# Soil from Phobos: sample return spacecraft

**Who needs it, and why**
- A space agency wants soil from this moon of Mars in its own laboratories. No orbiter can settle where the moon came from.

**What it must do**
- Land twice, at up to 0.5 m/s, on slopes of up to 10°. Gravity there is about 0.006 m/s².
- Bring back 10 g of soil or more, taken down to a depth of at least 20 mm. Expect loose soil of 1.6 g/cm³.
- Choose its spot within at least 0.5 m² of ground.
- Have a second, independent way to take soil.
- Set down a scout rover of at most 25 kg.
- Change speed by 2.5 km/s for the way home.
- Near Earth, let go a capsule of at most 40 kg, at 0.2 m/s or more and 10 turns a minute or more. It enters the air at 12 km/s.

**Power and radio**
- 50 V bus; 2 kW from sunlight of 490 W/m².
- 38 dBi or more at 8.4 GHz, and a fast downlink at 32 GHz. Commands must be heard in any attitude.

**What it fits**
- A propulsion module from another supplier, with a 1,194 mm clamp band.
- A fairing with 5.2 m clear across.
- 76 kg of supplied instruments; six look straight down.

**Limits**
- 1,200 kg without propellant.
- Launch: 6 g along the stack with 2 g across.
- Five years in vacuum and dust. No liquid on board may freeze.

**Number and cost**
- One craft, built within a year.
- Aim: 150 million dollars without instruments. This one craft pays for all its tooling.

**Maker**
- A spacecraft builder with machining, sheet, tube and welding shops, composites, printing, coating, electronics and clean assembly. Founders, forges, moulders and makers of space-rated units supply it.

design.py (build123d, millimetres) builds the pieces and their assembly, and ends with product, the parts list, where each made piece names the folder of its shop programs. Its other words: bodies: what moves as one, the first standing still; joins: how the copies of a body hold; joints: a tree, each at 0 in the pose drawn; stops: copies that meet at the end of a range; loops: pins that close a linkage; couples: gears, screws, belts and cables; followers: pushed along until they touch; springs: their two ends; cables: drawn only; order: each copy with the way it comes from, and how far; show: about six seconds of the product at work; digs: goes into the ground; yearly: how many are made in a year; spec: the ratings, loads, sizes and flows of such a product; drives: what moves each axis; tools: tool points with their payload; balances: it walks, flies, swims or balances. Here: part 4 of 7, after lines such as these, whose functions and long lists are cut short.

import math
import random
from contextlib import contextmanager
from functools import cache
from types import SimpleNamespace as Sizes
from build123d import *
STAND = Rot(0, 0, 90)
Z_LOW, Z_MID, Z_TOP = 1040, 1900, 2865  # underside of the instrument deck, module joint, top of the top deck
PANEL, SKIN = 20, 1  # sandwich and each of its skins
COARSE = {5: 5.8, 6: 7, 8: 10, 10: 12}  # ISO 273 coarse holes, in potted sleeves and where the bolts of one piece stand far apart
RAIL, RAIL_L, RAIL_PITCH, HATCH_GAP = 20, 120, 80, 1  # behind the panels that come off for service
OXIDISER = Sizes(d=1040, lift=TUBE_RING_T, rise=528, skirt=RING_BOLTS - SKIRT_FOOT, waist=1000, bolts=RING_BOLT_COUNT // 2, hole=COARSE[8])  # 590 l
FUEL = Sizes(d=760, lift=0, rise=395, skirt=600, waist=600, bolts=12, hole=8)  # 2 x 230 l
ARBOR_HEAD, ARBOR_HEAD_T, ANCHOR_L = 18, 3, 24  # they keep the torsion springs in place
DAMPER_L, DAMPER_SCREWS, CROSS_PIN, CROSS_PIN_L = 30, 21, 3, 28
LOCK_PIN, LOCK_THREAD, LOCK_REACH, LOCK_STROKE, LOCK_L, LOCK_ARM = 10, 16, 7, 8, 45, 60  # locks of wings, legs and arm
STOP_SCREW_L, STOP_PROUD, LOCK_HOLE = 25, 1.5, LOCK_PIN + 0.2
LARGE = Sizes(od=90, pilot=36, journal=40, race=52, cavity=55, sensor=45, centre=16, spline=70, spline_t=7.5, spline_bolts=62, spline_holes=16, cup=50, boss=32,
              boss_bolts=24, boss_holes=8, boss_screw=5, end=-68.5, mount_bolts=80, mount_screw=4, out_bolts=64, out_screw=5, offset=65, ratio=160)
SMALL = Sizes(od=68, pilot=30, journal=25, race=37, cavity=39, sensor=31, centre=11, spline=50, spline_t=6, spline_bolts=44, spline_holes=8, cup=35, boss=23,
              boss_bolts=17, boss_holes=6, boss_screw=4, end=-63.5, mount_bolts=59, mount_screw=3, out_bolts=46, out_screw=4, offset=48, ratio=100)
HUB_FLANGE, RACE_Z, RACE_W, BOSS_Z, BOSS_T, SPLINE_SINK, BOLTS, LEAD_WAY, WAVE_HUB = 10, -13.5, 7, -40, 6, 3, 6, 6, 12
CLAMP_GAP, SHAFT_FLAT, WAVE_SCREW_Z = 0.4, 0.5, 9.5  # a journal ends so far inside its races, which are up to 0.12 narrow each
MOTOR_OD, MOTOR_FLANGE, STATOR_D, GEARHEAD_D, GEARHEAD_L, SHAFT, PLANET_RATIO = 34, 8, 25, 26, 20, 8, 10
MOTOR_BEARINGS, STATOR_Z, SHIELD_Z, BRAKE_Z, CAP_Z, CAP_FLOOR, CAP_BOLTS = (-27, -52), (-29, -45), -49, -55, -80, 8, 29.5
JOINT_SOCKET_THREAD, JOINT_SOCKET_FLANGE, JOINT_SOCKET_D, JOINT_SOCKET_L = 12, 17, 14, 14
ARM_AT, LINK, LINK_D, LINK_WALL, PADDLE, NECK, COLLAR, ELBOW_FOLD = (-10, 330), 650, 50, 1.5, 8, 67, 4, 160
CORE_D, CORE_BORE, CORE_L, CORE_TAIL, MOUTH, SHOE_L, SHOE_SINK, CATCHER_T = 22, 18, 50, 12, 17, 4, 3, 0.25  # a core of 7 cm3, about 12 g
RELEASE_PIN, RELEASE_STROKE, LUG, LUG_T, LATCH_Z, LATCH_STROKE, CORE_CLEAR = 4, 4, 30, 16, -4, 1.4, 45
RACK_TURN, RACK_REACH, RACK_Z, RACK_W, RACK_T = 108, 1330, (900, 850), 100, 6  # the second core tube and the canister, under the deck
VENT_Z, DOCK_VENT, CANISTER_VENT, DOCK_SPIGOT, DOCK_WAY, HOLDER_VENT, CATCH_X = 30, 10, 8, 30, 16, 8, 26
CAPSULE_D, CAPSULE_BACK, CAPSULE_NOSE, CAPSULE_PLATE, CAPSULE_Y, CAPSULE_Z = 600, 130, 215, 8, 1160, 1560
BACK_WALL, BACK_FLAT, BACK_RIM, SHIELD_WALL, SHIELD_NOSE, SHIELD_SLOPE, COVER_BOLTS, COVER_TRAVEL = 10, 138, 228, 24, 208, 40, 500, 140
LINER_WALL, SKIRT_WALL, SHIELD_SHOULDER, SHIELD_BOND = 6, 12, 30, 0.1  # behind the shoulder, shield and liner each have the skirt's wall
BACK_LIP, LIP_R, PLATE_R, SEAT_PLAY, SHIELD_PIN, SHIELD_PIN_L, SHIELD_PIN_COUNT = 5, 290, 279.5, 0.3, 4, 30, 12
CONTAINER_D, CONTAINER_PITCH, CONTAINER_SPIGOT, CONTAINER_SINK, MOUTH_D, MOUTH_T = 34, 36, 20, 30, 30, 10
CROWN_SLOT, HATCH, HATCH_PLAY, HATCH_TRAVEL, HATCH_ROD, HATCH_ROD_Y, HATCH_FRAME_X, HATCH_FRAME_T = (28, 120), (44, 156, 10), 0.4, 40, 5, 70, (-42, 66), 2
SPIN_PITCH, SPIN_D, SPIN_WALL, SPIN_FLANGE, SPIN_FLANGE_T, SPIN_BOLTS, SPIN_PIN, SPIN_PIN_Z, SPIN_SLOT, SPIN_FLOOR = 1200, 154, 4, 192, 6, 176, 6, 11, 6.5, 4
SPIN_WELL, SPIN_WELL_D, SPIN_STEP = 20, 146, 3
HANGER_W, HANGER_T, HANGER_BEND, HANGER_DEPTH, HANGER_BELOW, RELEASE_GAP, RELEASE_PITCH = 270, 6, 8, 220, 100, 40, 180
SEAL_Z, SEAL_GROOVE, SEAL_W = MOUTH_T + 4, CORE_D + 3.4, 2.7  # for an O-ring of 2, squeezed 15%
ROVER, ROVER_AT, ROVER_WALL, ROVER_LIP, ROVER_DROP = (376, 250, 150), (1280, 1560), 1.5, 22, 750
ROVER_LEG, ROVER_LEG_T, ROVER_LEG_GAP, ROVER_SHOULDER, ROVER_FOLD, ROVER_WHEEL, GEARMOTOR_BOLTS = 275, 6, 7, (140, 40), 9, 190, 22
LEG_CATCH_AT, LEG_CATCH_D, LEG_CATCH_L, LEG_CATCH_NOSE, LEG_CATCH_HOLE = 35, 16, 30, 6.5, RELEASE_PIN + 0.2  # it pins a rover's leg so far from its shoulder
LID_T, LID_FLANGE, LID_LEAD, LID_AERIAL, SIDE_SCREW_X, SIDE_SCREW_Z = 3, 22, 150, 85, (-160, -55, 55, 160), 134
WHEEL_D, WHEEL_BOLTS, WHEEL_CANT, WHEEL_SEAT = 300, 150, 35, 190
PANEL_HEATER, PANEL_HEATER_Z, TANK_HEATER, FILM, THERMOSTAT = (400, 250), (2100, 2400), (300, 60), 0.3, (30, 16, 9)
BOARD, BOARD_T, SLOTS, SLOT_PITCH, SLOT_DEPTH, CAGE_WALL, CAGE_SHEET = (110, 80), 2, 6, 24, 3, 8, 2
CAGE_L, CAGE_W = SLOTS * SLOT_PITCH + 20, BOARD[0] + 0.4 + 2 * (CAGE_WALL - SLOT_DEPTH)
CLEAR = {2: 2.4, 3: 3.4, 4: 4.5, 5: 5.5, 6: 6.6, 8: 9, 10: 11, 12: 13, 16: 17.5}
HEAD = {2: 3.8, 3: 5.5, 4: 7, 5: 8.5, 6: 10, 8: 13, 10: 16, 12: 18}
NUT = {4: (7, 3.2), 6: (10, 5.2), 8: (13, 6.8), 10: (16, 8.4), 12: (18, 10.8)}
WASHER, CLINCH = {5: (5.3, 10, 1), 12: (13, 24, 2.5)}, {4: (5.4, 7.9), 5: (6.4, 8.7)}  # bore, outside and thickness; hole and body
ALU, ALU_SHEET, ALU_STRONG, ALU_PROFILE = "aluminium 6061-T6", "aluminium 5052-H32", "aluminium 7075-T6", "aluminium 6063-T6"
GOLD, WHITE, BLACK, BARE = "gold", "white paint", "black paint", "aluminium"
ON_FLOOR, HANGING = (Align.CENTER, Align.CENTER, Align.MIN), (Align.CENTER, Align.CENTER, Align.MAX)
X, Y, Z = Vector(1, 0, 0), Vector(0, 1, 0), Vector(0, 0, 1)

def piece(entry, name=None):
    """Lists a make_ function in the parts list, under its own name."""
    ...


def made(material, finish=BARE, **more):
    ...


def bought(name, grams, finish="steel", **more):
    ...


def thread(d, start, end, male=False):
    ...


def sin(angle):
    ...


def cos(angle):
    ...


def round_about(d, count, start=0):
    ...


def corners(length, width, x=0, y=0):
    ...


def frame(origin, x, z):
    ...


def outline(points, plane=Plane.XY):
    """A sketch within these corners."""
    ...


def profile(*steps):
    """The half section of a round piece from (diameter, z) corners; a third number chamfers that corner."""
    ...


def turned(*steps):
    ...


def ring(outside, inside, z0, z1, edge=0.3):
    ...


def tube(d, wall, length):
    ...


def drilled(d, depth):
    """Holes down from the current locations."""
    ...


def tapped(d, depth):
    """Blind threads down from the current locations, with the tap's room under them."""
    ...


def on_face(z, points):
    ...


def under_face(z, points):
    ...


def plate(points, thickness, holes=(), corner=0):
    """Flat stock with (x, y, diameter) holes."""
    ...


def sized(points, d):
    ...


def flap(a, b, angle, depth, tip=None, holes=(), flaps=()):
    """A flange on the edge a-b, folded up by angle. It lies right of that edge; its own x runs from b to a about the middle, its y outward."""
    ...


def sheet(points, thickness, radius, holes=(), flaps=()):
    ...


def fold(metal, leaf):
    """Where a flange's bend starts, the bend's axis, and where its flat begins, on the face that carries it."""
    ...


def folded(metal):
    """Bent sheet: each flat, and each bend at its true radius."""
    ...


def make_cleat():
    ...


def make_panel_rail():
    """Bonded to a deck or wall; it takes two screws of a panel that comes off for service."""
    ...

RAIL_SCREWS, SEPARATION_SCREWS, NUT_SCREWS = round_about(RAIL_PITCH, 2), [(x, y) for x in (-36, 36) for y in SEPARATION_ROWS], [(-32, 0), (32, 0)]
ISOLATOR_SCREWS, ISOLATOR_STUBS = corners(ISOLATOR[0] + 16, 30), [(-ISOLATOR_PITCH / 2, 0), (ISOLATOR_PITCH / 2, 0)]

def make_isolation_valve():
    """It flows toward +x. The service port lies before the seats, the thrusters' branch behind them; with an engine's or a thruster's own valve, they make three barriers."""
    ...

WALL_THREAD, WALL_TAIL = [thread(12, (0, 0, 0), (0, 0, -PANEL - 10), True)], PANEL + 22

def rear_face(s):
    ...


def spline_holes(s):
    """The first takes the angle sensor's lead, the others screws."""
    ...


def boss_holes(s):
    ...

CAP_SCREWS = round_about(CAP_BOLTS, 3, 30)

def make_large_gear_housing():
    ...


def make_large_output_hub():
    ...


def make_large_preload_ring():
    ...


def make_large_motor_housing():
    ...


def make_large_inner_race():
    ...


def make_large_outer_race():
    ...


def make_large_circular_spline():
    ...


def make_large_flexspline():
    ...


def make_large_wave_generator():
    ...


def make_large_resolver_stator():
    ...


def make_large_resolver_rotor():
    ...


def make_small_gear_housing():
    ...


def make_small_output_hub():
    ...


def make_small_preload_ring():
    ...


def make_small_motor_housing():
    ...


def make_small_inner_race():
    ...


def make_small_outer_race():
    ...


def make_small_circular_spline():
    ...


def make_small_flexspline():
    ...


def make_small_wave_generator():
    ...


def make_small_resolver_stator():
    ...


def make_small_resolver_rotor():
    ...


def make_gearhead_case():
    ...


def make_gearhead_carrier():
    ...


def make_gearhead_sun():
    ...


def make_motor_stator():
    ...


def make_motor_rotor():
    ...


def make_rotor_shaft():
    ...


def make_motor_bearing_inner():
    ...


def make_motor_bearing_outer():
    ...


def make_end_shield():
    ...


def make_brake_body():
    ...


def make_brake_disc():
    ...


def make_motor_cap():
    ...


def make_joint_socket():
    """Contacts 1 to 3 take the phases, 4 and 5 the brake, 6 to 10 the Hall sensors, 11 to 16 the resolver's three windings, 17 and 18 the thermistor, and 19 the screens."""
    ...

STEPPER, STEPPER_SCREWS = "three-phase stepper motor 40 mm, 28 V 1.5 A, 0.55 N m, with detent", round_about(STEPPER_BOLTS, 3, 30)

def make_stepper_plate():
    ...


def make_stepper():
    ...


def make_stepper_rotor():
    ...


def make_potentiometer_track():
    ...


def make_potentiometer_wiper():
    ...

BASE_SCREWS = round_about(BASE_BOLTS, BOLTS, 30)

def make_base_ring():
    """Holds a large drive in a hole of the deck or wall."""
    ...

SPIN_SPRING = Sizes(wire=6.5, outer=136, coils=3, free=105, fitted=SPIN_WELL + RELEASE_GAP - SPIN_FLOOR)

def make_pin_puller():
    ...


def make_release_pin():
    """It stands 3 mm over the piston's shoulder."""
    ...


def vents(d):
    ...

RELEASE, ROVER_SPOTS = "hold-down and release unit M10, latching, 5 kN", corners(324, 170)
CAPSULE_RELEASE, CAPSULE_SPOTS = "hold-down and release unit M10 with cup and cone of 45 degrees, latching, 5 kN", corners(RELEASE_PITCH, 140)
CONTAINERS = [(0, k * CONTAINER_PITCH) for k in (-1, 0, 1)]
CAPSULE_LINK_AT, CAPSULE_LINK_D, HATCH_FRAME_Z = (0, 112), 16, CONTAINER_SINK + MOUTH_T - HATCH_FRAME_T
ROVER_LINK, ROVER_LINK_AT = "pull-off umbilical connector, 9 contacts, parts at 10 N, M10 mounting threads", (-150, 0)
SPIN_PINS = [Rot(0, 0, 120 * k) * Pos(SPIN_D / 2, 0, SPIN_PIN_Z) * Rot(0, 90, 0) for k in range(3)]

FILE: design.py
@made("phenolic laminate", "brown plastic")
def make_spin_collar():
    """Bonded on the back shell's crown; it runs in the sleeve, with the spring inside it."""
    bore, floor = SPIN_SPRING.outer + 2, RELEASE_GAP - SPIN_FLOOR
    with BuildPart() as part:
        revolve(profile((bore, SPIN_STEP + 1, 1), (SPIN_D, SPIN_STEP + 1, 1), (SPIN_D, RELEASE_GAP, 0.5), (CROWN_SLOT[1], RELEASE_GAP, 0.5), (CROWN_SLOT[1], floor, 0.5), (bore, floor)), Axis.Z)
        with Locations(*SPIN_PINS):
            drilled(SPIN_PIN, 10)
    return part.part


# They lap round the plate: its edge lies under 20 mm of shield and liner, and the back shell's stepped flange closes the joint from behind
SHIELD_END, LINER_END, SKIRT_DRAFT = CAPSULE_NOSE + CAPSULE_PLATE + BACK_WALL, CAPSULE_NOSE + CAPSULE_PLATE + BACK_WALL - BACK_LIP, 0.02
LINER_UNDER = (SHIELD_WALL + SHIELD_BOND, SKIRT_WALL + SHIELD_BOND)


def back_section():
    """A flat crown at z = 0, a cone, and a flange with a lip that enters the heat shield and a spigot that enters the liner."""
    flange, inset = CAPSULE_BACK - BACK_WALL, BACK_WALL * math.tan(math.atan2(CAPSULE_BACK - BACK_WALL, BACK_RIM - BACK_FLAT) / 2)
    outside, inside = [(BACK_FLAT + inset, 0), (BACK_RIM + inset, flange)], [(BACK_RIM, CAPSULE_BACK), (BACK_FLAT, BACK_WALL)]
    with BuildSketch() as sketch:
        Polygon((0, 0), *outside, (LIP_R, flange), (LIP_R, flange + BACK_LIP), (PLATE_R, flange + BACK_LIP), (PLATE_R, CAPSULE_BACK), *inside, (0, BACK_WALL), align=None)
        for corner, radius in zip(outside + inside, (8 + BACK_WALL, 8) * 2):
            fillet(sketch.vertices().sort_by_distance(corner)[0], radius)
    return Plane.XZ * sketch.sketch


def shield_section(thickness, top, under=(0, 0)):
    """A cone with a spherical nose and a skirt; under: how far the cone and the skirt lie under the capsule's surface."""
    walls, shoulders = (under, (under[0] + thickness, under[1] + SKIRT_WALL)), []
    skirt = lambda wall, z: (CAPSULE_D / 2 - wall - SKIRT_DRAFT * (SHIELD_END - z), z)
    with BuildSketch() as sketch:
        with BuildLine():
            for face, wall in walls:
                end, slope = CenterArc((0, SHIELD_NOSE), SHIELD_NOSE - face, -90, SHIELD_SLOPE) @ 1, math.tan(math.radians(SHIELD_SLOPE))
                shoulders.append(skirt(wall, end.Y + (skirt(wall, end.Y)[0] - end.X) * slope / (1 - SKIRT_DRAFT * slope)))
                Polyline(end, shoulders[-1], skirt(wall, top))
            Line(*((0, face) for face, _ in walls))
            Line(*(skirt(wall, top) for _, wall in walls))
        make_face()
        for corner, (_, wall) in zip(shoulders, walls):
            fillet(sketch.vertices().sort_by_distance(corner)[0], SHIELD_SHOULDER - wall)
    return Plane.XZ * sketch.sketch


COVER_SCREWS, RISER_SCREWS, HATCH_SCREWS = round_about(COVER_BOLTS, 3, 90), round_about(280, 3, 90), corners(56, CONTAINER_PITCH)
SHIELD_PINS = [Rot(0, 0, 360 * (k + 0.5) / SHIELD_PIN_COUNT) * Pos(CAPSULE_D / 2, 0, CAPSULE_PLATE / 2) * Rot(0, 90, 0) for k in range(SHIELD_PIN_COUNT)]


def pin_holes(z):
    """For the shield's pins, where the plate's lower face is at z; each ends in the drill's point."""
    d, depth = SHIELD_PIN + 0.1, SHIELD_PIN_L + 1
    with Locations(*[Pos(0, 0, z) * at for at in SHIELD_PINS]):
        drilled(d, depth)
        with Locations((0, 0, -depth)):
            Cone(0, d / 2, d / 2 * cos(59) / sin(59), align=HANGING, mode=Mode.SUBTRACT)

@made("phenolic laminate", GOLD)
def make_back_shell():
    """The parachute's cover. Only the three separation bolts hold it to the plate; with their nuts off, it lifts away for arming and service."""
    with BuildPart() as part:
        revolve(back_section(), Axis.Z)
        with BuildSketch():
            SlotOverall(*CROWN_SLOT[::-1], rotation=90)
        extrude(amount=BACK_WALL, mode=Mode.SUBTRACT)
        for points, d in ((CAPSULE_SPOTS, CLEAR[10]), ([CAPSULE_LINK_AT], CAPSULE_LINK_D + 0.5), (COVER_SCREWS, CLEAR[6])):
            with on_face(CAPSULE_BACK, points):
                drilled(d, CAPSULE_BACK)
    return part.part


@made("phenolic laminate", "copper")
def make_heat_shield():
    """Carbon-phenolic, with plies square to the axis and slit at the nose to let the gas out. On entry it chars through half its wall, and the cloth holds the char on."""
    with BuildPart() as part:
        revolve(shield_section(SHIELD_WALL, SHIELD_END), Axis.Z)
        with on_face(SHIELD_END, [(0, 0)]):
            drilled(2 * (LIP_R + SEAT_PLAY), BACK_LIP)
        pin_holes(CAPSULE_NOSE)
    return part.part


@made("phenolic laminate", "brown plastic")
def make_shield_liner():
    """Bonded in the heat shield with epoxy-phenolic film, it keeps the heat that soaks through from the plate and the samples. On entry the plate bears on the floor of its rebate."""
    with BuildPart() as part:
        revolve(shield_section(LINER_WALL, LINER_END, LINER_UNDER), Axis.Z)
        with on_face(LINER_END, [(0, 0)]):
            drilled(2 * (PLATE_R + SEAT_PLAY), LINER_END - CAPSULE_NOSE)
        pin_holes(CAPSULE_NOSE)
    return part.part


@made("phenolic laminate", "brown plastic")
def make_shield_pin():
    """Twelve lock shield and liner to the plate's edge without leading heat to it; a parachute shock of 30 g shears each with 31 MPa."""
    with BuildPart() as part:
        Cylinder(SHIELD_PIN / 2, SHIELD_PIN_L, align=HANGING)
    return part.part


@made(ALU)
def make_capsule_plate():
    with BuildPart() as part:
        with BuildSketch():
            Circle(PLATE_R)
            for points, d in ((round_about(380, 6), 90), (CONTAINERS, CONTAINER_SPIGOT + 0.2), (COVER_SCREWS, 10), (RISER_SCREWS, CLEAR[8]), (HATCH_SCREWS, 5)):
                with Locations(*points):
                    Circle(d / 2, mode=Mode.SUBTRACT)
        extrude(amount=CAPSULE_PLATE)
        pin_holes(0)
    return part.part


# The samples lie sunk under the back shell's slot. A hatch of ablator slides shut under that slot and just over their studs, and stays with them when the back shell is thrown off
HATCH_Z, HATCH_BASE = BACK_WALL + HATCH_PLAY + HATCH[2] / 2, [x - s * HATCH_FRAME_T for x, s in zip(HATCH_FRAME_X, (-1, 1))]
HATCH_DRIVE, HATCH_DRIVE_L, HATCH_DRIVE_SCREWS = "linear actuator with self-locking lead screw, stroke 40, 28 V 3 W, 80 N, with limit switches", 64, [(-6, 11), (6, 11)]


def hatch_frame():
    """Its floor lies round the containers' mouths, with a tongue for the umbilical; its two ends carry the rods and the drive."""
    (left, right), half, tip, rods = HATCH_BASE, HATCH[1] / 2 + 2, CAPSULE_LINK_AT[1] + 14, HATCH_FRAME_Z - HATCH_FRAME_T - HATCH_Z
    holes, depth = [(s * HATCH_ROD_Y, rods, HATCH_ROD + 0.1) for s in (1, -1)], rods + HATCH[2] / 2
    drive = [(0, rods, HATCH_ROD + 0.5), *((x, rods - y, CLEAR[3]) for x, y in HATCH_DRIVE_SCREWS)]
    return sheet([(left, -half), (right, -half), (right, half), (30, half), (14, tip), (-14, tip), (-30, half), (left, half)], HATCH_FRAME_T, HATCH_FRAME_T,
                 [*sized(CONTAINERS, MOUTH_D), *sized(HATCH_SCREWS, CLEAR[5]), (*CAPSULE_LINK_AT, CLEAR[10])],
                 [flap((left, half), (left, -half), -90, depth, holes=holes), flap((right, -half), (right, half), -90, depth, holes=holes + drive)])


HATCH_SHEET = hatch_frame()


@made(ALU_SHEET)
def make_hatch_frame():
    return folded(HATCH_SHEET)


@made(ALU)
def make_hatch_spacer():
    return tube(10, 2, CONTAINER_L - MOUTH_T)


@made("stainless steel 303", "stainless steel")
def make_hatch_rod():
    with BuildPart() as part:
        Cylinder(HATCH_ROD / 2, HATCH_FRAME_X[1] - HATCH_FRAME_X[0] + 2 * HATCH_FRAME_T, align=HANGING)
    return part.part


@made("phenolic laminate", "brown plastic")
def make_sample_hatch():
    with BuildPart() as part:
        Box(*HATCH)
        with Locations(*[Pos(HATCH[0] / 2, s * HATCH_ROD_Y, 0) * Rot(0, 90, 0) for s in (1, -1)]):
            drilled(HATCH_ROD + 0.3, HATCH[0])
        with Locations(Pos(HATCH[0] / 2, 0, 0) * Rot(0, 90, 0)):
            tapped(4, 12)
    return part.part


@bought(HATCH_DRIVE, 65, BLACK, threads=[thread(3, (x, y, 0), (x, y, 8)) for x, y in HATCH_DRIVE_SCREWS])
def make_hatch_drive():
    """Its motor lies beside its screw."""
    with BuildPart() as part:
        add(plate(corners(20, 20, 0, 5.5), HATCH_DRIVE_L, corner=2))
        with under_face(0, [(0, 0)]):
            drilled(HATCH_ROD + 0.06, HATCH_DRIVE_L - 2)
        with under_face(0, HATCH_DRIVE_SCREWS):
            drilled(3, 8)
    return part.part


HATCH_REACH = HATCH[0] / 2 - HATCH_FRAME_X[1] - HATCH_FRAME_T


@bought(HATCH_DRIVE, 12, threads=[thread(4, (0, 0, HATCH_REACH), (0, 0, HATCH_REACH - 10), True)])
def make_hatch_drive_rod():
    return turned((0, HATCH_REACH - 10), (4, HATCH_REACH - 10, 0.4), (4, HATCH_REACH), (HATCH_ROD, HATCH_REACH), (HATCH_ROD, HATCH_DRIVE_L - 2 - HATCH_TRAVEL), (0, HATCH_DRIVE_L - 2 - HATCH_TRAVEL))


COVER_BOLT, COVER_BOLT_L = "pyrotechnic separation bolt M6, 10 kN, M10 mounting thread", 20


@bought(COVER_BOLT, 35, threads=[thread(10, (0, 0, 0), (0, 0, -CAPSULE_PLATE), True)])
def make_cover_bolt():
    return turned((6.05, -CAPSULE_PLATE), (10, -CAPSULE_PLATE, 0.6), (10, 0), (16, 0), (16, COVER_BOLT_L, 1), (0, COVER_BOLT_L), (0, 6), (6.05, 6))


COVER_STUD_END = -CAPSULE_PLATE - BACK_WALL - 8


@bought(COVER_BOLT, 7, threads=[thread(6, (0, 0, COVER_STUD_END), (0, 0, COVER_STUD_END + 14), True)])
def make_cover_stud():
    return turned((0, COVER_STUD_END), (6, COVER_STUD_END, 0.5), (6, 6, 0.5), (0, 6))


CONTAINER_BORE, CONTAINER_FLOOR, CONTAINER_L = CORE_D + 0.6, CORE_L + SHOE_L, CAPSULE_BACK - CONTAINER_SINK


def holder(spigot, way=0):
    """A tube goes in mouth first, and the O-ring grips and seals its tail."""
    end = CONTAINER_L + spigot
    return turned((28.06, MOUTH_T, 0.3), (CONTAINER_D, MOUTH_T, 0.5), (CONTAINER_D, CONTAINER_L, 0.5), (CONTAINER_SPIGOT, CONTAINER_L), (CONTAINER_SPIGOT, end, 0.5), (way, end), (way, CONTAINER_FLOOR),
                  (CONTAINER_BORE, CONTAINER_FLOOR), (CONTAINER_BORE, SEAL_Z + SEAL_W), (SEAL_GROOVE, SEAL_Z + SEAL_W), (SEAL_GROOVE, SEAL_Z), (28.06, SEAL_Z))


@made("titanium grade 2", "titanium")
def make_sample_container():
    """Three stand in the capsule, for two cores and the canister; they are filled in vacuum."""
    return holder(CAPSULE_PLATE - 0.5)


@made(ALU)
def make_spare_holder():
    """It keeps the second core tube in the rack. The air behind the seal leaves through its spigot on the way up."""
    return holder(RACK_T, HOLDER_VENT)


@made(ALU)
def make_canister_dock():
    """The gas sampler's hose goes on its spigot."""
    with BuildPart() as part:
        add(holder(DOCK_SPIGOT, DOCK_WAY))
        vents(DOCK_VENT)
    return part.part


@made("titanium grade 2", "titanium")
def make_container_mouth():
    """Leads the tube in, and closes the O-ring's groove."""
    return turned((CONTAINER_BORE, 0.2, 2.5), (MOUTH_D - 0.4, 0.2, 0.3), (MOUTH_D - 0.4, MOUTH_T), (28, MOUTH_T), (28, SEAL_Z, 0.3), (CONTAINER_BORE, SEAL_Z))


@piece({"bought": "ORING 22x2"})
def make_container_seal():
    with BuildPart() as part:
        Torus(CORE_D / 2 + 1, 1)
    return part.part


@bought("packed parachute with pyro ejector", 3500, WHITE, material="fabric", threads=[thread(8, (x, y, 0), (x, y, -14)) for x, y in RISER_SCREWS])
def make_parachute():
    """Its risers end on the ring that is screwed to the plate, and carry the beacon's aerial. The ejector throws off the back shell, which draws the canopy out."""
    with BuildPart() as part:
        add(ring(340, 120, -65, 0, 12))
        with on_face(0, RISER_SCREWS):
            drilled(8, 14)
    return part.part


@bought("recovery beacon with timer, pyro driver, and battery with heater, thermostat and thermal fuse", 4500, BLACK)
def make_beacon():
    return turned((0, 0), (240, 0), (240, 80, 15), (0, 80))


SERVICE_SCREWS, CAMERA_SCREWS = corners(160, 180), [(0, -25), (0, 25)]


def rover_tub():
    (length, width, height), t, r = ROVER, ROVER_WALL, 2
    x, y, rise = length / 2 - t - r, width / 2 - t - r, height - t - r
    drive = [(s * ROVER_SHOULDER[0] + dx, ROVER_SHOULDER[1] - t - r, d) for s in (1, -1) for dx, d in ((0, 12), (-GEARMOTOR_BOLTS / 2, CLEAR[3]), (GEARMOTOR_BOLTS / 2, CLEAR[3]))]
    drive += [(u, SIDE_SCREW_Z - t - r, CLEAR[4]) for u in SIDE_SCREW_X]
    catches = lambda s: [(s * end * (ROVER_SHOULDER[0] - LEG_CATCH_AT * cos(ROVER_FOLD)), ROVER_SHOULDER[1] + end * LEG_CATCH_AT * sin(ROVER_FOLD) - t - r, CLEAR[8]) for end in (1, -1)]
    lip = flap((y - 2, rise - t - r), (2 - y, rise - t - r), -90, ROVER_LIP - r, holes=sized([(-90, 11), (90, 11)], CLEAR[4]))
    ends = [flap((s * x, s * (2 - y)), (s * x, s * (y - 2)), 90, rise - t - r, holes=[(0, 70, 24)] * (s > 0), flaps=[lip]) for s in (1, -1)]
    return sheet(corners(2 * x, 2 * y), t, r, sized(SERVICE_SCREWS + [(ROVER_SHOULDER[0] + u, v) for u, v in CAMERA_SCREWS], CLEAR[4]), flaps=ends + [flap((s * (x - 2), s * y), (s * (2 - x), s * y), 90, rise, holes=drive + catches(s)) for s in (1, -1)])


ROVER_SHEET, LID_SCREWS, LID_HALF = rover_tub(), corners(ROVER[0] + 2 * 13, 180), ROVER[1] / 2 - ROVER_WALL - 2 * LID_T
LID_NUTS, FLANGE_HALF = [(x, ROVER[2] - LID_T - SIDE_SCREW_Z) for x in SIDE_SCREW_X], ROVER[0] / 2 - 8
LID_SHEET = sheet(corners(ROVER[0] + 2 * ROVER_LIP, 2 * LID_HALF), LID_T, LID_T, [(LID_LEAD, 0, 8), *sized(LID_SCREWS, CLEAR[4]), *sized([*ROVER_SPOTS, ROVER_LINK_AT, (LID_AERIAL, 0)], CLEAR[10])],
                  [flap((s * FLANGE_HALF, s * LID_HALF), (-s * FLANGE_HALF, s * LID_HALF), -90, LID_FLANGE, holes=sized(LID_NUTS, CLINCH[4][0])) for s in (1, -1)])


@made(ALU_SHEET, WHITE)
def make_rover_tub():
    return folded(ROVER_SHEET)


@made(ALU_SHEET, WHITE)
def make_rover_lid():
    """All four walls of the tub are screwed to it, so that each is loaded in its own plane: 6 g put 117 N on each screw of the sides."""
    return folded(LID_SHEET)


@bought("S-band patch aerial 60 with coaxial socket, M10 bulkhead thread", 45, WHITE, threads=[thread(10, (0, 0, 0), (0, 0, -14), True)])
def make_rover_aerial():
    return turned((0, -17), (7, -17), (7, -14), (10, -14, 0.8), (10, 0), (60, 0), (60, 10, 2), (0, 10))


ROVER_ARRAY, ROVER_LEAF, ROVER_ARRAY_Y = "deployable solar array, 8 leaves 280 x 70, 25 W at Mars, with spring hinges, latches and burn-wire release", (280, 70, 10), 85


@bought(ROVER_ARRAY, 400, "#38332f plastic")
def make_rover_cells():
    return plate(corners(*ROVER_LEAF[:2]), ROVER_LEAF[2])


@bought(ROVER_ARRAY, 900, "#38332f plastic")
def make_rover_leaves():
    return plate(corners(*ROVER_LEAF[:2]), ROVER_LEAF[2])


def rover_unit(length, width, points):
    with BuildPart() as part:
        add(plate(corners(length, width), 110, corner=6))
        with under_face(0, points):
            drilled(4, 12)
    return part.part


@bought("rover service unit: battery 130 Wh with fuse and cell protection, computer, radio, motor drivers", 9000, BLACK, threads=[thread(4, (x, y, 0), (x, y, 12)) for x, y in SERVICE_SCREWS])
def make_rover_electronics():
    return rover_unit(190, 220, SERVICE_SCREWS)


@bought("rover camera and Raman spectrometer, 12 V", 3000, BLACK, threads=[thread(4, (x, y, 0), (x, y, 12)) for x, y in CAMERA_SCREWS])
def make_rover_camera():
    return rover_unit(70, 80, CAMERA_SCREWS)


LEG_DRIVE, WHEEL_DRIVE = "geared brushless motor 32 mm, 12 V, 2200:1, 2 N m, with hollow shaft and 8-way slip ring", "geared brushless motor 30 mm flat, 12 V, 2200:1, 2 N m"
GEARMOTOR_SCREWS = round_about(GEARMOTOR_BOLTS, 2)


@bought(LEG_DRIVE, 300, BLACK, threads=[thread(3, (x, y, 0), (x, y, -8)) for x, y in GEARMOTOR_SCREWS])
def make_leg_motor():
    with BuildPart() as part:
        revolve(profile((10.05, 0), (32, 0), (32, -75, 1), (0, -75), (0, -20), (10.05, -20)), Axis.Z)
        with on_face(0, GEARMOTOR_SCREWS):
            drilled(3, 8)
    return part.part


@bought(LEG_DRIVE, 18)
def make_leg_motor_shaft():
    """The leg's set screw bears on its flat, and the wheel motor's lead comes out of its bore."""
    end = ROVER_WALL + ROVER_LEG_GAP + ROVER_LEG_T
    with BuildPart() as part:
        revolve(profile((4, -20), (9.97, -20), (9.97, end, 0.5), (4, end, 0.5)), Axis.Z)
        with Locations((-5, 0, end)):
            Box(2, 10, ROVER_LEG_T + 2, align=HANGING, mode=Mode.SUBTRACT)
    return part.part


LEG_CATCH = "shape-memory pin puller actuator 4 x 4 mm, body 16, M8, 12 V, 40 N, bears 1 kN across"


@bought(LEG_CATCH, 24, threads=[thread(8, (0, 0, 0), (0, 0, -LEG_CATCH_NOSE), True)])
def make_leg_catch():
    bore = RELEASE_PIN + 0.06
    return turned((bore, -LEG_CATCH_NOSE), (8, -LEG_CATCH_NOSE, 0.6), (8, 0), (LEG_CATCH_D, 0), (LEG_CATCH_D, LEG_CATCH_L, 1), (0, LEG_CATCH_L), (0, 10 + RELEASE_STROKE), (bore, 10 + RELEASE_STROKE))


@bought(LEG_CATCH, 2)
def make_leg_catch_pin():
    """For the launch it stands 3 mm deep in the folded leg."""
    tip = -ROVER_WALL - ROVER_LEG_GAP - 3
    return turned((0, tip), (RELEASE_PIN, tip, 0.2), (RELEASE_PIN, 10), (0, 10))


@made(ALU_STRONG)
def make_rover_leg():
    with BuildPart() as part:
        with BuildSketch():
            with Locations((ROVER_LEG / 2, 0)):
                SlotCenterToCenter(ROVER_LEG, 34)
                SlotCenterToCenter(ROVER_LEG - 3 * LEG_CATCH_AT, 16, mode=Mode.SUBTRACT)
            Circle(5, mode=Mode.SUBTRACT)
            with Locations((LEG_CATCH_AT, 0)):
                Circle(LEG_CATCH_HOLE / 2, mode=Mode.SUBTRACT)
            with Locations(*[(ROVER_LEG + x, y) for x, y in GEARMOTOR_SCREWS]):
                Circle(CLEAR[3] / 2, mode=Mode.SUBTRACT)
        extrude(amount=ROVER_LEG_T)
        with Locations(Pos(-17, 0, ROVER_LEG_T / 2) * Rot(0, -90, 0)):
            drilled(3, 17)
    return part.part


@bought(WHEEL_DRIVE, 150, BLACK, threads=[thread(3, (x, y, 0), (x, y, 8)) for x, y in GEARMOTOR_SCREWS])
def make_wheel_motor():
    with BuildPart() as part:
        revolve(profile((0, 0), (30, 0), (30, 38, 1), (8.05, 38), (8.05, 22), (0, 22)), Axis.Z)
        with under_face(0, GEARMOTOR_SCREWS):
            drilled(3, 8)
    return part.part


@bought(WHEEL_DRIVE, 15)
def make_wheel_motor_shaft():
    """The wheel's end has a flat."""
    with BuildPart() as part:
        revolve(profile((0, 22), (8, 22), (8, 52, 0.5), (0, 52)), Axis.Z)
        with Locations((4, 0, 46)):
            Box(2, 8, 13, mode=Mode.SUBTRACT)
    return part.part


@made("PA12", "light grey plastic")
def make_rover_wheel():
    with BuildPart() as part:
        revolve(profile((ROVER_WHEEL - 30, 6), (ROVER_WHEEL - 26, 6), (ROVER_WHEEL - 26, 52), (0, 52), (0, 40), (20, 40), (20, 48), (ROVER_WHEEL - 30, 48)), Axis.Z)
        with BuildSketch(Plane.XY.offset(6)):
            with PolarLocations(ROVER_WHEEL / 2 - 7, 9):
                Rectangle(14, 3)
        extrude(amount=46)
        with on_face(52, round_about(95, 6)):
            drilled(36, 6)
        with BuildSketch(Plane.XY.offset(40)):
            Circle(4.05)
            with Locations((4.05, 0)):
                Rectangle(2, 9, mode=Mode.SUBTRACT)
        extrude(amount=12, mode=Mode.SUBTRACT)
    return part.part


# ---------------------------------------------------------------- electronics and instruments

def unit(name, kg, length, width, height, lens=0, finish=BLACK):
    """Lists a bought box with a foot plate for four screws and a socket on top; a lens looks down through the deck."""
    def listed(make):
        make.size, make.lens, make.screws = (length, width, height), lens, corners(length + 16, width - 24)
        return bought(name, round(kg * 1000), finish)(make)
    return listed


def box(make):
    length, width, height = make.size
    with BuildPart() as part:
        add(plate(corners(length + 32, width), 4, sized(make.screws, CLEAR[5]), 4))
        Box(length, width, height, align=ON_FLOOR)
        with Locations((0, 0, height)):
            Box(44, 16, 8, align=ON_FLOOR)
        if make.lens:
            revolve(profile((0, 0), (make.lens, 0), (make.lens, -70), (make.lens - 6, -70), (make.lens - 6, -25), (0, -25)), Axis.Z)
    return part.part


@unit("lithium-ion battery 50 V 55 Ah with 80 A fuse, cell protection and thermistors", 24, 400, 250, 200)
def make_battery():
    return box(make_battery)


@unit("solar array regulator and power distribution unit 50 V 60 A, with 28 V converter", 13, 280, 250, 160)
def make_power_regulator():
    return box(make_power_regulator)


@unit("flight computer with watchdog, 50 V 40 W", 8, 260, 240, 160)
def make_computer():
    return box(make_computer)


@unit("X and Ka band transponder, 50 V 25 W", 4, 200, 180, 110)
def make_transponder():
    return box(make_transponder)


@unit("travelling-wave tube amplifier, 50 V 90 W", 4, 240, 150, 90)
def make_amplifier():
    return box(make_amplifier)


@unit("Ka-band travelling-wave tube amplifier, 35 W at 32 GHz, with input switch, 50 V 70 W", 2.5, 240, 110, 90)
def make_ka_amplifier():
    return box(make_ka_amplifier)


@unit("X-band diplexer 7.2 and 8.4 GHz, 100 W", 0.4, 140, 70, 50, finish=GOLD)
def make_diplexer():
    return box(make_diplexer)


@unit("latching RF switch matrix, two radios to six aerials, 100 W, 28 V", 1.8, 200, 140, 70, finish=GOLD)
def make_aerial_switch():
    return box(make_aerial_switch)


@unit("data recorder, 50 V 20 W", 7, 240, 200, 150)
def make_data_recorder():
    return box(make_data_recorder)


@unit("inertial reference unit, 50 V 20 W", 4.5, 200, 180, 120)
def make_gyro_unit():
    return box(make_gyro_unit)


@unit("valve, heater and release driver with series inhibits, 50 V", 8, 260, 220, 150)
def make_valve_driver():
    return box(make_valve_driver)


@unit("helium regulator panel, 310 to 17 bar, with latch, check and relief valves and four service ports, 28 V", 3.5, 200, 140, 80, finish="titanium")
def make_helium_regulator():
    return box(make_helium_regulator)


@unit("telescopic camera TENGOO, 28 V", 9, 220, 220, 480, 150)
def make_telescope():
    return box(make_telescope)


@unit("multiband camera OROCHI, 28 V", 12, 320, 260, 220, 180)
def make_multiband_camera():
    return box(make_multiband_camera)


@unit("infrared spectrometer MIRS, 28 V", 10, 320, 240, 170, 90)
def make_infrared_spectrometer():
    return box(make_infrared_spectrometer)


@unit("laser altimeter, 28 V", 5, 220, 200, 200, 120)
def make_laser_altimeter():
    return box(make_laser_altimeter)


@unit("navigation and 8K landing camera, 28 V", 4, 150, 130, 160, 70)
def make_landing_camera():
    return box(make_landing_camera)


@unit("gamma-ray and neutron spectrometer MEGANE, 28 V", 18, 320, 260, 280)
def make_gamma_spectrometer():
    return box(make_gamma_spectrometer)


@unit("ion mass analyser MSA, 28 V", 11, 240, 200, 240, finish=GOLD)
def make_ion_analyser():
    return box(make_ion_analyser)


@unit("dust monitor CMDM, 28 V", 1, 360, 300, 24, finish=GOLD)
def make_dust_monitor():
    return box(make_dust_monitor)


@unit("radiation monitor IREM, 28 V", 2, 130, 110, 100)
def make_radiation_monitor():
    return box(make_radiation_monitor)


# At +10 C the tank bay's 2.7 m2 of white panels shed 860 W. The boxes give at least 370, and the four panel heaters make up the rest; the oxidiser freezes at -11
# Four more on the lower radiators keep the instruments warm
def heater(what, watts):
    return f"polyimide film heater {what}, 50 V {watts} W, with thermostat (on at +10 C) and thermal fuse"


@bought(heater("400 x 250", 130), 70, "copper")
def make_panel_heater():
    with BuildPart() as part:
        Box(*PANEL_HEATER, FILM, align=ON_FLOOR)
        with Locations((PANEL_HEATER[0] / 2 - THERMOSTAT[0], 0)):
            Box(*THERMOSTAT, align=ON_FLOOR)
    return part.part


def waist(size):
    """The radius of a tank's straight belt."""
    return round(size.d * sin(84), 2) / 2


def tank_heater(size):
    """Bonded round the tank's belt, with its thermostat toward +x."""
    radius, turn = waist(size), math.degrees(TANK_HEATER[0] / waist(size))
    with BuildPart() as part:
        revolve(outline(corners(FILM, TANK_HEATER[1], radius + FILM / 2), Plane.XZ.rotated((0, 0, -turn / 2))), Axis.Z, turn)
        with Locations(Pos(radius + FILM / 3, 0) * Rot(0, 90, 0)):
            Box(*THERMOSTAT, align=ON_FLOOR)
    return part.part


@bought(heater("300 x 60 for a tank of 1,040", 25), 25, "copper")
def make_oxidiser_heater():
    return tank_heater(OXIDISER)


@bought(heater("300 x 60 for a tank of 760", 25), 25, "copper")
def make_fuel_heater():
    return tank_heater(FUEL)


THERMOSTAT_SCREW = [(23, 0)]


@bought("thermostat (on at +15 C) and thermal fuse for a line heater, 50 V 1 A", 15, BLACK)
def make_line_thermostat():
    """Screwed under the top deck, with its face on the main."""
    with BuildPart() as part:
        add(plate(corners(THERMOSTAT[0], THERMOSTAT[1], THERMOSTAT[0] / 2), 2, sized(THERMOSTAT_SCREW, CLEAR[5])))
        Box(*THERMOSTAT, align=ON_FLOOR)
    return part.part


WHEEL_SCREWS = round_about(WHEEL_BOLTS, 4, 45)


@bought("reaction wheel 20 N m s, 50 V", 7500, "dark grey paint", threads=[thread(6, (x, y, 0), (x, y, 14)) for x, y in WHEEL_SCREWS])
def make_reaction_wheel():
    with BuildPart() as part:
        revolve(profile((0, 0), (WHEEL_BOLTS + 24, 0), (WHEEL_BOLTS + 24, 22), (WHEEL_D, 30), (WHEEL_D, 85, 8), (110, 115), (0, 115)), Axis.Z)
        with under_face(0, WHEEL_SCREWS):
            drilled(6, 14)
    return part.part


def wheel_stand():
    """A canted seat on two upright legs, with feet turned outward."""
    half, t, r = WHEEL_SEAT / 2, 3, 4
    edge = lambda y: ((half, y), (-half, y))
    foot = flap(*edge(0), 90, 30, holes=sized([(-70, 19), (70, 19)], CLEAR[6]))
    legs = [(edge(half), 90 + WHEEL_CANT), (edge(-half)[::-1], 90 - WHEEL_CANT)]
    metal = sheet(corners(WHEEL_SEAT, WHEEL_SEAT), t, r, sized(WHEEL_SCREWS, CLEAR[6]))
    tops = [(Rot(WHEEL_CANT, 0, 0) * fold(metal, flap(*ends, -angle, 1))[2]).position.Z for ends, angle in legs]
    depths = [top - min(tops) + 45 for top in tops]
    metal.flaps = [flap(*ends, -angle, depth, flaps=[flap(*edge(depth), 90, 30, holes=foot.holes)]) for (ends, angle), depth in zip(legs, depths)]
    return metal


WHEEL_SHEET = wheel_stand()


@made(ALU_SHEET)
def make_wheel_stand():
    return folded(WHEEL_SHEET)


CAGE_SCREWS, HOOD_SCREWS = corners(CAGE_L - 24, CAGE_W + 20), corners(CAGE_L - 48, CAGE_W - CAGE_WALL)
SLOT_X = [SLOT_PITCH * (k - SLOTS / 2) + 6 for k in range(SLOTS)]
HOOD_HOLE, HOOD_HOLES = 22, [(x + 10, 22 * (-1) ** k) for k, x in enumerate(SLOT_X)]
HOOD_SHEET = sheet(corners(CAGE_L - 3, CAGE_W), CAGE_SHEET, 2, [*sized(HOOD_SCREWS, CLEAR[3]), *sized(HOOD_HOLES, HOOD_HOLE)],
                   [flap((s * (CAGE_L - 3) / 2, -s * CAGE_W / 2), (s * (CAGE_L - 3) / 2, s * CAGE_W / 2), -90, BOARD[1] - 3) for s in (1, -1)])


@made(ALU, "black paint")
def make_cage_floor():
    return plate(corners(CAGE_L + 10, CAGE_W + 40), 3, sized(CAGE_SCREWS, CLEAR[5]), 5)

@made(ALU, "black paint")
def make_cage_wall():
    """Its slots guide the boards and take their heat; y is up. Turned over, it serves the other side."""
    with BuildPart() as part:
        extrude(outline(corners(CAGE_L - 4, BOARD[1] + 0.2)), CAGE_WALL)
        with on_face(CAGE_WALL, [(x, 0) for x in SLOT_X]):
            Box(BOARD_T + 0.3, 2 * BOARD[1], SLOT_DEPTH, align=HANGING, mode=Mode.SUBTRACT)
        for s in (1, -1):
            with Locations(*[Pos(x, s * (BOARD[1] / 2 + 0.1), CAGE_WALL / 2) * Rot(-90 * s, 0, 0) for x, _ in HOOD_SCREWS[:2]]):
                tapped(3, 9)
    return part.part


@made(ALU_SHEET, "black paint")
def make_cage_hood():
    return folded(HOOD_SHEET)


@made("FR4", "green")
def make_drive_board():
    return plate(corners(*BOARD), BOARD_T)


@made("FR4", "green")
def make_power_board():
    return plate(corners(*BOARD), BOARD_T)


# ---------------------------------------------------------------- standard parts
#

def standard(name, size):
    return piece({"bought": size}, name)


@cache
def screw(d, length):
    @standard(f"Screw M{d}x{length}", f"ISO4762 M{d}x{length}")
    def make_screw():
        with BuildPart() as part:
            revolve(profile((0, -length), (d, -length, min(0.6, 0.12 * d)), (d, 0), (HEAD[d], 0), (HEAD[d], d, 0.1 * d), (0, d)), Axis.Z)
            with BuildSketch(Plane.XY.offset(d)):
                RegularPolygon(0.4 * d, 6, major_radius=False)
            extrude(amount=-0.55 * d, mode=Mode.SUBTRACT)
        return part.part
    return make_screw


@cache
def nut(d):
    @standard(f"Nut M{d}", f"ISO4032 M{d}")
    def make_nut():
        with BuildPart() as part:
            with BuildSketch():
                RegularPolygon(NUT[d][0] / 2, 6, major_radius=False)
                Circle(d / 2, mode=Mode.SUBTRACT)
            extrude(amount=NUT[d][1])
        return part.part
    return make_nut


@cache
def clinch(d):
    @standard(f"Clinch M{d}", f"CLINCH M{d}")
    def make_clinch():
        hole, body = CLINCH[d]
        return turned((d, -0.9), (hole, -0.9), (hole, 0), (body, 0), (body, 2), (d, 2))
    return make_clinch


@cache
def washer(d):
    @standard(f"Washer M{d}", f"ISO7089 M{d}")
    def make_washer():
        bore, outside, thickness = WASHER[d]
        return tube(outside, (outside - bore) / 2, thickness)
    return make_washer


@cache
def grommet(d, length):
    """Its flange lies under z = 0."""
    @piece({"bought": f"PTFE grommet for a hole of {d} x {length}", "grams": round(0.01 * d * (length + 5), 1), "finish": "white plastic"}, f"Grommet {d}x{length}")
    def make_grommet():
        return turned((d - 2, -2, 0.5), (d + 6, -2, 0.5), (d + 6, 0), (d - 0.1, 0), (d - 0.1, length, 0.3), (d - 2, length, 0.3))
    return make_grommet


def grub(d, length):
    return turned((0, 0), (d, 0), (d, -length, min(0.6, 0.12 * d)), (0, -length))


@piece({"bought": "ISO4026 M3x10"})
def make_set_screw():
    return grub(3, 10)


@piece({"bought": "ISO4026 M3x4"})
def make_wave_screw():
    return grub(3, 4)


@piece({"bought": "ISO4026 M6x16"})
def make_guide_screw():
    return grub(6, 16)


@piece({"bought": "ISO4026 M6x25"})
def make_stop_screw():
    return grub(6, STOP_SCREW_L)


def thin_nut(d):
    with BuildPart() as part:
        with BuildSketch():
            RegularPolygon(NUT[d][0] / 2, 6, major_radius=False)
            Circle(d / 2, mode=Mode.SUBTRACT)
        extrude(amount=d / 2)
    return part.part


@piece({"bought": "ISO4035 M12"})
def make_jam_nut():
    return thin_nut(12)


@piece({"bought": "ISO4035 M8"})
def make_catch_nut():
    return thin_nut(8)


@piece({"bought": "ISO2338 3x28"})
def make_cross_pin():
    return turned((0, 0), (CROSS_PIN, 0, 0.3), (CROSS_PIN, CROSS_PIN_L, 0.3), (0, CROSS_PIN_L))


@piece({"bought": "ROD M12x40"})
def make_strut_stud():
    return turned((0, 0), (12, 0), (12, -40, 0.6), (0, -40))


@piece({"bought": "ISO2338 6x12"})
def make_spin_pin():
    return turned((0, 0), (SPIN_PIN, 0, 0.5), (SPIN_PIN, 12, 0.5), (0, 12))


@piece({"bought": f"ISO2338 6x{ANCHOR_L}"})
def make_spring_anchor():
    return turned((0, 0), (6, 0, 0.5), (6, ANCHOR_L, 0.5), (0, ANCHOR_L))


# ---------------------------------------------------------------- where each copy goes, what holds it, and in which order

CRAFT = "craft"  # both modules, latched together
PLACES, BODIES, JOINS, ORDER = {}, {CRAFT: []}, [], []
JOINTS, STOPS, LOOPS, COUPLES, DRIVES, SPRINGS = [], [], [], [], [], []
BENCH = [ORDER]
FLIP = Rot(180, 0, 0)


def spot(at, *p):
    return (at * Pos(*p)).position if p else at.position


def heading(at, way=Z):
    return spot(at, way) - at.position


def xyz(v):
    return [round(n, 4) + 0.0 for n in v]


def stood(v):
    """A point or direction of the craft's frame, as the craft stands."""
    return xyz(spot(STAND, v))


def copy(make, at, body=None, **joins):
    PLACES.setdefault(make.piece, []).append(STAND * at)
    name = f"{make.piece}-{len(PLACES[make.piece])}"
    BODIES.setdefault(body or CRAFT, []).append(name)
    for kind, others in joins.items():
        join(name, others, kind)
    return name


def join(name, others, kind):
    JOINS.extend([name, other, kind] for other in ([others] if isinstance(others, str) else others))


def step(names, way, travel):
    BENCH[-1].append({"put": list(names), "from": stood(way), "travel": travel})
    return names


def put(make, at, body=None, way=Z, travel=60, **joins):
    """One copy, brought in along its own way."""
    return step([copy(make, at, body, **joins)], heading(at, way), travel)[0]


@contextmanager
def aside(name, way, travel):
    """What is put meanwhile is built on the bench, and comes in as one."""
    BENCH.append([])
    yield
    steps = BENCH.pop()
    BENCH[-1].append({"group": name, "steps": steps})
    step(["@" + name], way, travel)


def screws(d, length, at, points, grip, body=None, room=0):
    return step([copy(screw(d, length), at * Pos(x, y, grip), body) for x, y in points], heading(at), length + 2 + room)


def nuts(d, at, points, body=None, travel=20):
    return step([copy(nut(d), at * Pos(x, y), body) for x, y in points], heading(at), travel)


def clinches(d, at, points, sheet_copy, body=None):
    return step([copy(clinch(d), at * Pos(x, y), body, press=sheet_copy) for x, y in points], heading(at), 5)


def joint(name, kind, on, moves, at, axis, **more):
    JOINTS.append({"name": name, "type": kind, "on": on, "moves": moves, "at": stood(at), "axis": stood(axis), **more})


def stops(name, *ends):
    STOPS.extend({"joint": name, "at": at, "between": [a, b]} for at, a, b in ends)


def spring(name, body_a, a, body_b, b):
    SPRINGS.append({"copy": name, "from": [body_a, stood(a)], "to": [body_b, stood(b)]})


def lock(name, make_case, make_pin, at, body, newtons, speed):
    """A locking pin actuator, screwed in with its pin out."""
    by = step([copy(make_case, at, body), copy(make_pin, at, name)], heading(at), 35)
    joint(name, "slide", body, name, spot(at), heading(at), range=[0, LOCK_STROKE])
    DRIVES.append({"joint": name, "by": by, "rated": newtons, "peak": newtons, "speed": speed, "brake": False})
    return by


def puller(name, at, body, make_case=make_pin_puller, make_pin=make_release_pin, newtons=220):
    """A pin puller, screwed in with its pin out; gives the pin."""
    by = step([copy(make_case, at, body), copy(make_pin, at, name + " pin")], heading(at), 25)
    joint(name, "slide", body, name + " pin", spot(at), heading(at), range=[0, RELEASE_STROKE])
    DRIVES.append({"joint": name, "by": by, "rated": newtons, "peak": newtons, "speed": 100, "brake": False})
    return by[1]


def lay(panel, make_skin, make_core, at, body=None):
    """Bonds one sandwich."""
    inner = put(make_skin, at, body)
    middle = put(make_core, at, body, glue=inner)
    outer = put(make_skin, at * Pos(0, 0, PANEL - panel.skin), body, glue=middle)
    return Sizes(panel=panel, at=at, inner=inner, core=middle, outer=outer, body=body or CRAFT, steps=BENCH[-1], laid=len(BENCH[-1]))


def seen_from(host, at, x=0, y=0):
    p = spot(host.at.inverse() * at, x, y, 0)
    return round(p.X, 2) + 0.0, round(p.Y, 2) + 0.0


def bore(host, at, d):
    host.panel.holes.add((*seen_from(host, at), d))


def cable_hole(host, at, d):
    """A hole with a grommet, which goes in as soon as the sandwich is bonded."""
    bore(host, at, d)
    seat = host.at * Pos(*seen_from(host, at))
    host.steps.insert(host.laid, {"put": [copy(grommet(d, PANEL), seat, host.body, glue=host.core)], "from": stood(-heading(seat)), "travel": PANEL + 5})


def bolt(host, at, points, d, grip):
    """Screws through a foot of that grip into the panel's inserts."""
    for u, v in (seen_from(host, at, x, y) for x, y in points):
        if (u, v, d) not in host.panel.inserts:
            host.panel.inserts.add((u, v, d))
            host.panel.threads.append(thread(d, (u, v, host.panel.skin), (u, v, PANEL - host.panel.skin)))
    return screws(d, next(n for n in (12, 16, 20, 25, 30, 35, 40) if n >= grip + 1 + 1.5 * d), at, points, grip, host.body)


def rails(face, seats):
    """Bonds rails behind where a service panel will stand; each seat is a point on the panel's inner face, the rail's way, and what carries it."""
    places = [frame(point, way, heading(face)) for point, way, _ in seats]
    step([copy(make_panel_rail, at * Pos(0, 0, -RAIL / 2) * Rot(0, -90, 0), glue=carrier) for at, (*_, carrier) in zip(places, seats)], heading(face), 30)
    return places


def screw_on(host, places):
    for at in places:
        for x, y in RAIL_SCREWS:
            bore(host, at * Pos(x, y), COARSE[6])
        screws(6, 30, at, RAIL_SCREWS, PANEL)


def tape(blanket, make, at, onto):
    """Blankets are taped and peel off again; "glue" stands for the tape"""
    return Sizes(blanket=blanket, at=at, name=put(make, at, glue=onto))


def trim(cloth, at, points):
    cloth.blanket.openings.append([seen_from(cloth, at, x, y) for x, y in points])


def mount(make, host, at, cloth=None):
    """Screws a box to a panel, and gives the place of its socket."""
    put(make, at, travel=90)
    bolt(host, at, make.screws, 5, 4)
    if make.lens:
        bore(host, at, make.lens + 10)
    if cloth:
        trim(cloth, at, round_about(make.lens + 24, 16) if make.lens else corners(make.size[0] + 40, make.size[1] + 8))
    return at * Pos(0, 0, make.size[2] + 8)


def wall_fitting(make, host, at):
    """Through the wall, with a thin nut behind it; gives the place of its tail."""
    bore(host, at, CLEAR[12])
    put(make, at, travel=WALL_TAIL + 5)
    put(make_jam_nut, at * Pos(0, 0, -PANEL) * FLIP, travel=30)
    return at * Pos(0, 0, -WALL_TAIL) * FLIP


def card_cage(host, at, drives):
    """One power board and so many drive boards; gives the hood's hole over each."""
    top = 3 + BOARD[1] + 0.2
    floor = put(make_cage_floor, at)
    for s in (1, -1):
        put(make_cage_wall, at * frame((0, s * CAGE_W / 2, (3 + top) / 2), X, Y * -s), way=Y * s, glue=floor)
    bolt(host, at, CAGE_SCREWS, 5, 3)
    for make, x in zip([make_power_board] + [make_drive_board] * drives, SLOT_X):
        put(make, at * frame((x - BOARD_T / 2, 0, 3 + BOARD[1] / 2), Y, X), way=Y, travel=BOARD[1] + 5)
    hood = put(make_cage_hood, at * Pos(0, 0, top), travel=BOARD[1] + 5)
    step([copy(grommet(HOOD_HOLE, CAGE_SHEET), at * Pos(x, y, top + CAGE_SHEET) * FLIP, glue=hood) for x, y in HOOD_HOLES], heading(at), 10)
    screws(3, 10, at, HOOD_SCREWS, top + CAGE_SHEET)
    return [at * Pos(x, y, top - 14) for x, y in HOOD_HOLES]


def upright(a, b, z):
    """The frame of a wall's outer face, on the edge a-b of a deck."""
    way = (Vector(*b) - Vector(*a)).normalized()
    return frame((Vector(*a, z) + Vector(*b, z)) / 2, way, way.cross(Z))


def wall(panel, make_skin, make_core, face, decks=(), cleats=()):
    """A wall with its cleats, bonded to the decks at the given heights."""
    host = lay(panel, make_skin, make_core, face * Pos(0, 0, -PANEL))
    host.face, host.lower, host.upper = face, [], []
    for z, up in decks:
        for u in cleats:
            at = host.at * frame((u, z - face.position.Z, 0), Y * up, X * -up)
            (host.lower if up > 0 else host.upper).append(put(make_cleat, at, way=Y, glue=host.inner))
    return host


def on_flap(metal, *path):
    at, face = Location(), metal
    for k in path:
        face = face.flaps[k]
        at *= fold(metal, face)[2]
    return at


# ---- joint drives

ACTUATORS = []

# 0.063 N m x 1,600 at 63% gives the large joints 63 N m, and 92 at 1.5 A; in the small ones the gear set is the limit
LARGE_SET = Sizes(housing=make_large_gear_housing, hub=make_large_output_hub, ring=make_large_preload_ring, motor=make_large_motor_housing, inner=make_large_inner_race, outer=make_large_outer_race,
                  spline=make_large_circular_spline, cup=make_large_flexspline, wave=make_large_wave_generator, sensor=(make_large_resolver_stator, make_large_resolver_rotor), size=LARGE,
                  ratings={"rated": 63, "peak": 92, "speed": 5})
SMALL_SET = Sizes(housing=make_small_gear_housing, hub=make_small_output_hub, ring=make_small_preload_ring, motor=make_small_motor_housing, inner=make_small_inner_race, outer=make_small_outer_race,
                  spline=make_small_circular_spline, cup=make_small_flexspline, wave=make_small_wave_generator, sensor=(make_small_resolver_stator, make_small_resolver_rotor), size=SMALL,
                  ratings={"rated": 10, "peak": 36, "speed": 10})


def gear_stage(parts, at, out, fixed, moves, sensor):
    """Housing, bearing pair, hub, angle sensor, circular spline and flexspline; gives the flexspline."""
    s, back = parts.size, -heading(at)
    housing, inner = put(parts.housing, at, fixed), []
    for k in (1, 2):
        race = Pos(0, 0, RACE_Z - k * RACE_W)
        inner.append(step([copy(parts.outer, at * race, fixed, glue=housing), copy(parts.inner, out * race, moves)], back, 70)[1])
    put(parts.hub, out, moves, press=inner)
    clamp = put(parts.ring, out, moves, way=-Z)
    step([copy(sensor[0], at, fixed, glue=housing), copy(sensor[1], out, moves, glue=clamp)], back, 60)
    _, cup = step([copy(parts.spline, at, fixed), copy(parts.cup, out, moves)], back, 50)
    screws(s.boss_screw, 25, out * FLIP, boss_holes(s), BOSS_T - BOSS_Z, moves, 25)
    return cup


def fit_generator(name, parts, at, fixed, cup):
    """The wave generator is fixed on its motor on the bench, and enters the flexspline with it."""
    s, wave = parts.size, name + " wave"
    generator = put(parts.wave, at, wave, travel=20)
    put(make_wave_screw, at * Pos(SHAFT - SHAFT_FLAT, 0, s.end + WAVE_SCREW_Z) * Rot(0, 90, 0), wave, travel=6)
    joint(wave, "hinge", fixed, wave, spot(at, 0, 0, s.end), heading(at))
    COUPLES.append({"follows": wave, "drive": name, "ratio": -s.ratio, "between": [generator, cup], "unit": True})


def arm_drive(name, parts, at, out, fixed, moves, span, **more):
    """One arm joint, built on the bench; gives the place of its socket."""
    s, back, wave, spin, m = parts.size, -heading(at), name + " wave", name + " rotor", at * Pos(0, 0, parts.size.end)
    joint(name, "hinge", fixed, moves, spot(at, 0, 0, RACE_Z - RACE_W), heading(at), range=span, **more)
    cup = gear_stage(parts, at, out, fixed, moves, parts.sensor)
    with aside(name + " motor", back, 30):
        housing = put(parts.motor, m, fixed)
        front, rear = (m * Pos(0, 0, z) for z in MOTOR_BEARINGS)
        _, front_race = step([copy(make_motor_bearing_outer, front, fixed, glue=housing), copy(make_motor_bearing_inner, front, spin)], back, 40)
        stator, rotor = step([copy(make_motor_stator, m, fixed, glue=housing), copy(make_motor_rotor, m, spin)], back, 40)
        shaft = put(make_rotor_shaft, m, spin, -Z, glue=[front_race, rotor])
        with aside(name + " end shield", back, 30):
            shield = put(make_end_shield, m, fixed)
            step([copy(make_motor_bearing_outer, rear, fixed, glue=shield), copy(make_motor_bearing_inner, rear, spin, glue=shaft)], -back, 20)
        step([copy(make_brake_body, m, fixed, glue=shield), copy(make_brake_disc, m, spin, glue=shaft)], back, 20)
        put(make_motor_cap, m, fixed, -Z, 25)
        screws(2, 35, m * FLIP, [(x, -y) for x, y in CAP_SCREWS], -CAP_Z, fixed)
        put(make_joint_socket, m * Pos(0, 0, CAP_Z), fixed, -Z, 15)
        _, carrier, sun = step([copy(make_gearhead_case, m, fixed, glue=housing), copy(make_gearhead_carrier, m, wave), copy(make_gearhead_sun, m, spin, glue=shaft)], -back, 30)
        fit_generator(name, parts, at, fixed, cup)
    screws(3, 20, m * FLIP, spline_holes(s)[1:], MOTOR_FLANGE, fixed)
    joint(spin, "hinge", fixed, spin, spot(m, 0, 0, STATOR_Z[0]), heading(at))
    COUPLES.append({"follows": spin, "drive": wave, "ratio": PLANET_RATIO, "between": [sun, carrier], "unit": True})
    DRIVES.append({"joint": name, "by": [stator, rotor], **parts.ratings, "brake": True})
    ACTUATORS.append(Sizes(size=s, at=m, body=fixed, plug=(JOINT_SOCKET_D / 2, CAP_Z - 8), brake=True))
    return m * Pos(0, 0, CAP_Z - JOINT_SOCKET_L) * FLIP


def wing_drive(name, at, out, moves):
    back, m = -heading(at), at * Pos(0, 0, LARGE.end)
    joint(name, "hinge", CRAFT, moves, spot(at, 0, 0, RACE_Z - RACE_W), heading(at), range=[-180, 180])
    cup = gear_stage(LARGE_SET, at, out, CRAFT, moves, (make_potentiometer_track, make_potentiometer_wiper))
    with aside(name + " motor", back, 30):
        put(make_stepper_plate, m)
        motor = step([copy(make_stepper, m), copy(make_stepper_rotor, m, name + " wave")], back, 40)
        screws(3, 10, m * FLIP, [(x, -y) for x, y in STEPPER_SCREWS], MOTOR_FLANGE + 3)
        fit_generator(name, LARGE_SET, at, CRAFT, cup)
    screws(3, 20, m * FLIP, spline_holes(LARGE)[1:], MOTOR_FLANGE)
    # 0.55 N m x 160 at 75% is the peak; the gear set bears 64 on average
    DRIVES.append({"joint": name, "by": motor, "rated": 63, "peak": 66, "speed": 1, "brake": False})
    ACTUATORS.append(Sizes(size=LARGE, at=m, body=CRAFT, plug=(20, -MOTOR_FLANGE - 45), brake=False))
    return m * Pos(0, 0, -MOTOR_FLANGE - 55) * FLIP


def hold_housing(s, at, body):
    screws(s.mount_screw, 16, at * FLIP, round_about(s.mount_bolts, BOLTS, 30), PADDLE - rear_face(s), body, 90)


def hold_on_hub(s, out, body):
    screws(s.out_screw, 16, out, round_about(s.out_bolts, BOLTS, 30), PADDLE, body)


def base_ring(at):
    put(make_base_ring, at * Pos(0, 0, rear_face(LARGE)) * FLIP, travel=110)
    hold_housing(LARGE, at, CRAFT)


def seat_drive(host, at):
    bore(host, at, LARGE.od + 2)
    bolt(host, at * Pos(0, 0, rear_face(LARGE)) * FLIP, BASE_SCREWS, 6, PADDLE)


def through_deck(host, at, points, length, grip):
    """M8 screws through sleeves that are potted in the deck."""
    for x, y in points:
        bore(host, at * Pos(x, y), COARSE[8])
    screws(8, length, at, points, grip)


def mirrored(points):
    return [(x, -y) for x, y in points]


def isolation_valve(host, at):
    name = put(make_isolation_valve, at)
    bolt(host, at, ISOLATOR_SCREWS, 5, 4)
    return Sizes(name=name, at=at)


# ---- return module
#
# Batteries, two wheels and the boxes in the front bay balance the capsule and the rear bay: even with empty tanks, the centre of mass lies only about 40 mm off the engines' line of thrust

MID_FLOOR, CEILING = Z_MID + PANEL, Z_TOP - PANEL
SIDES = {"right": 1, "left": -1}
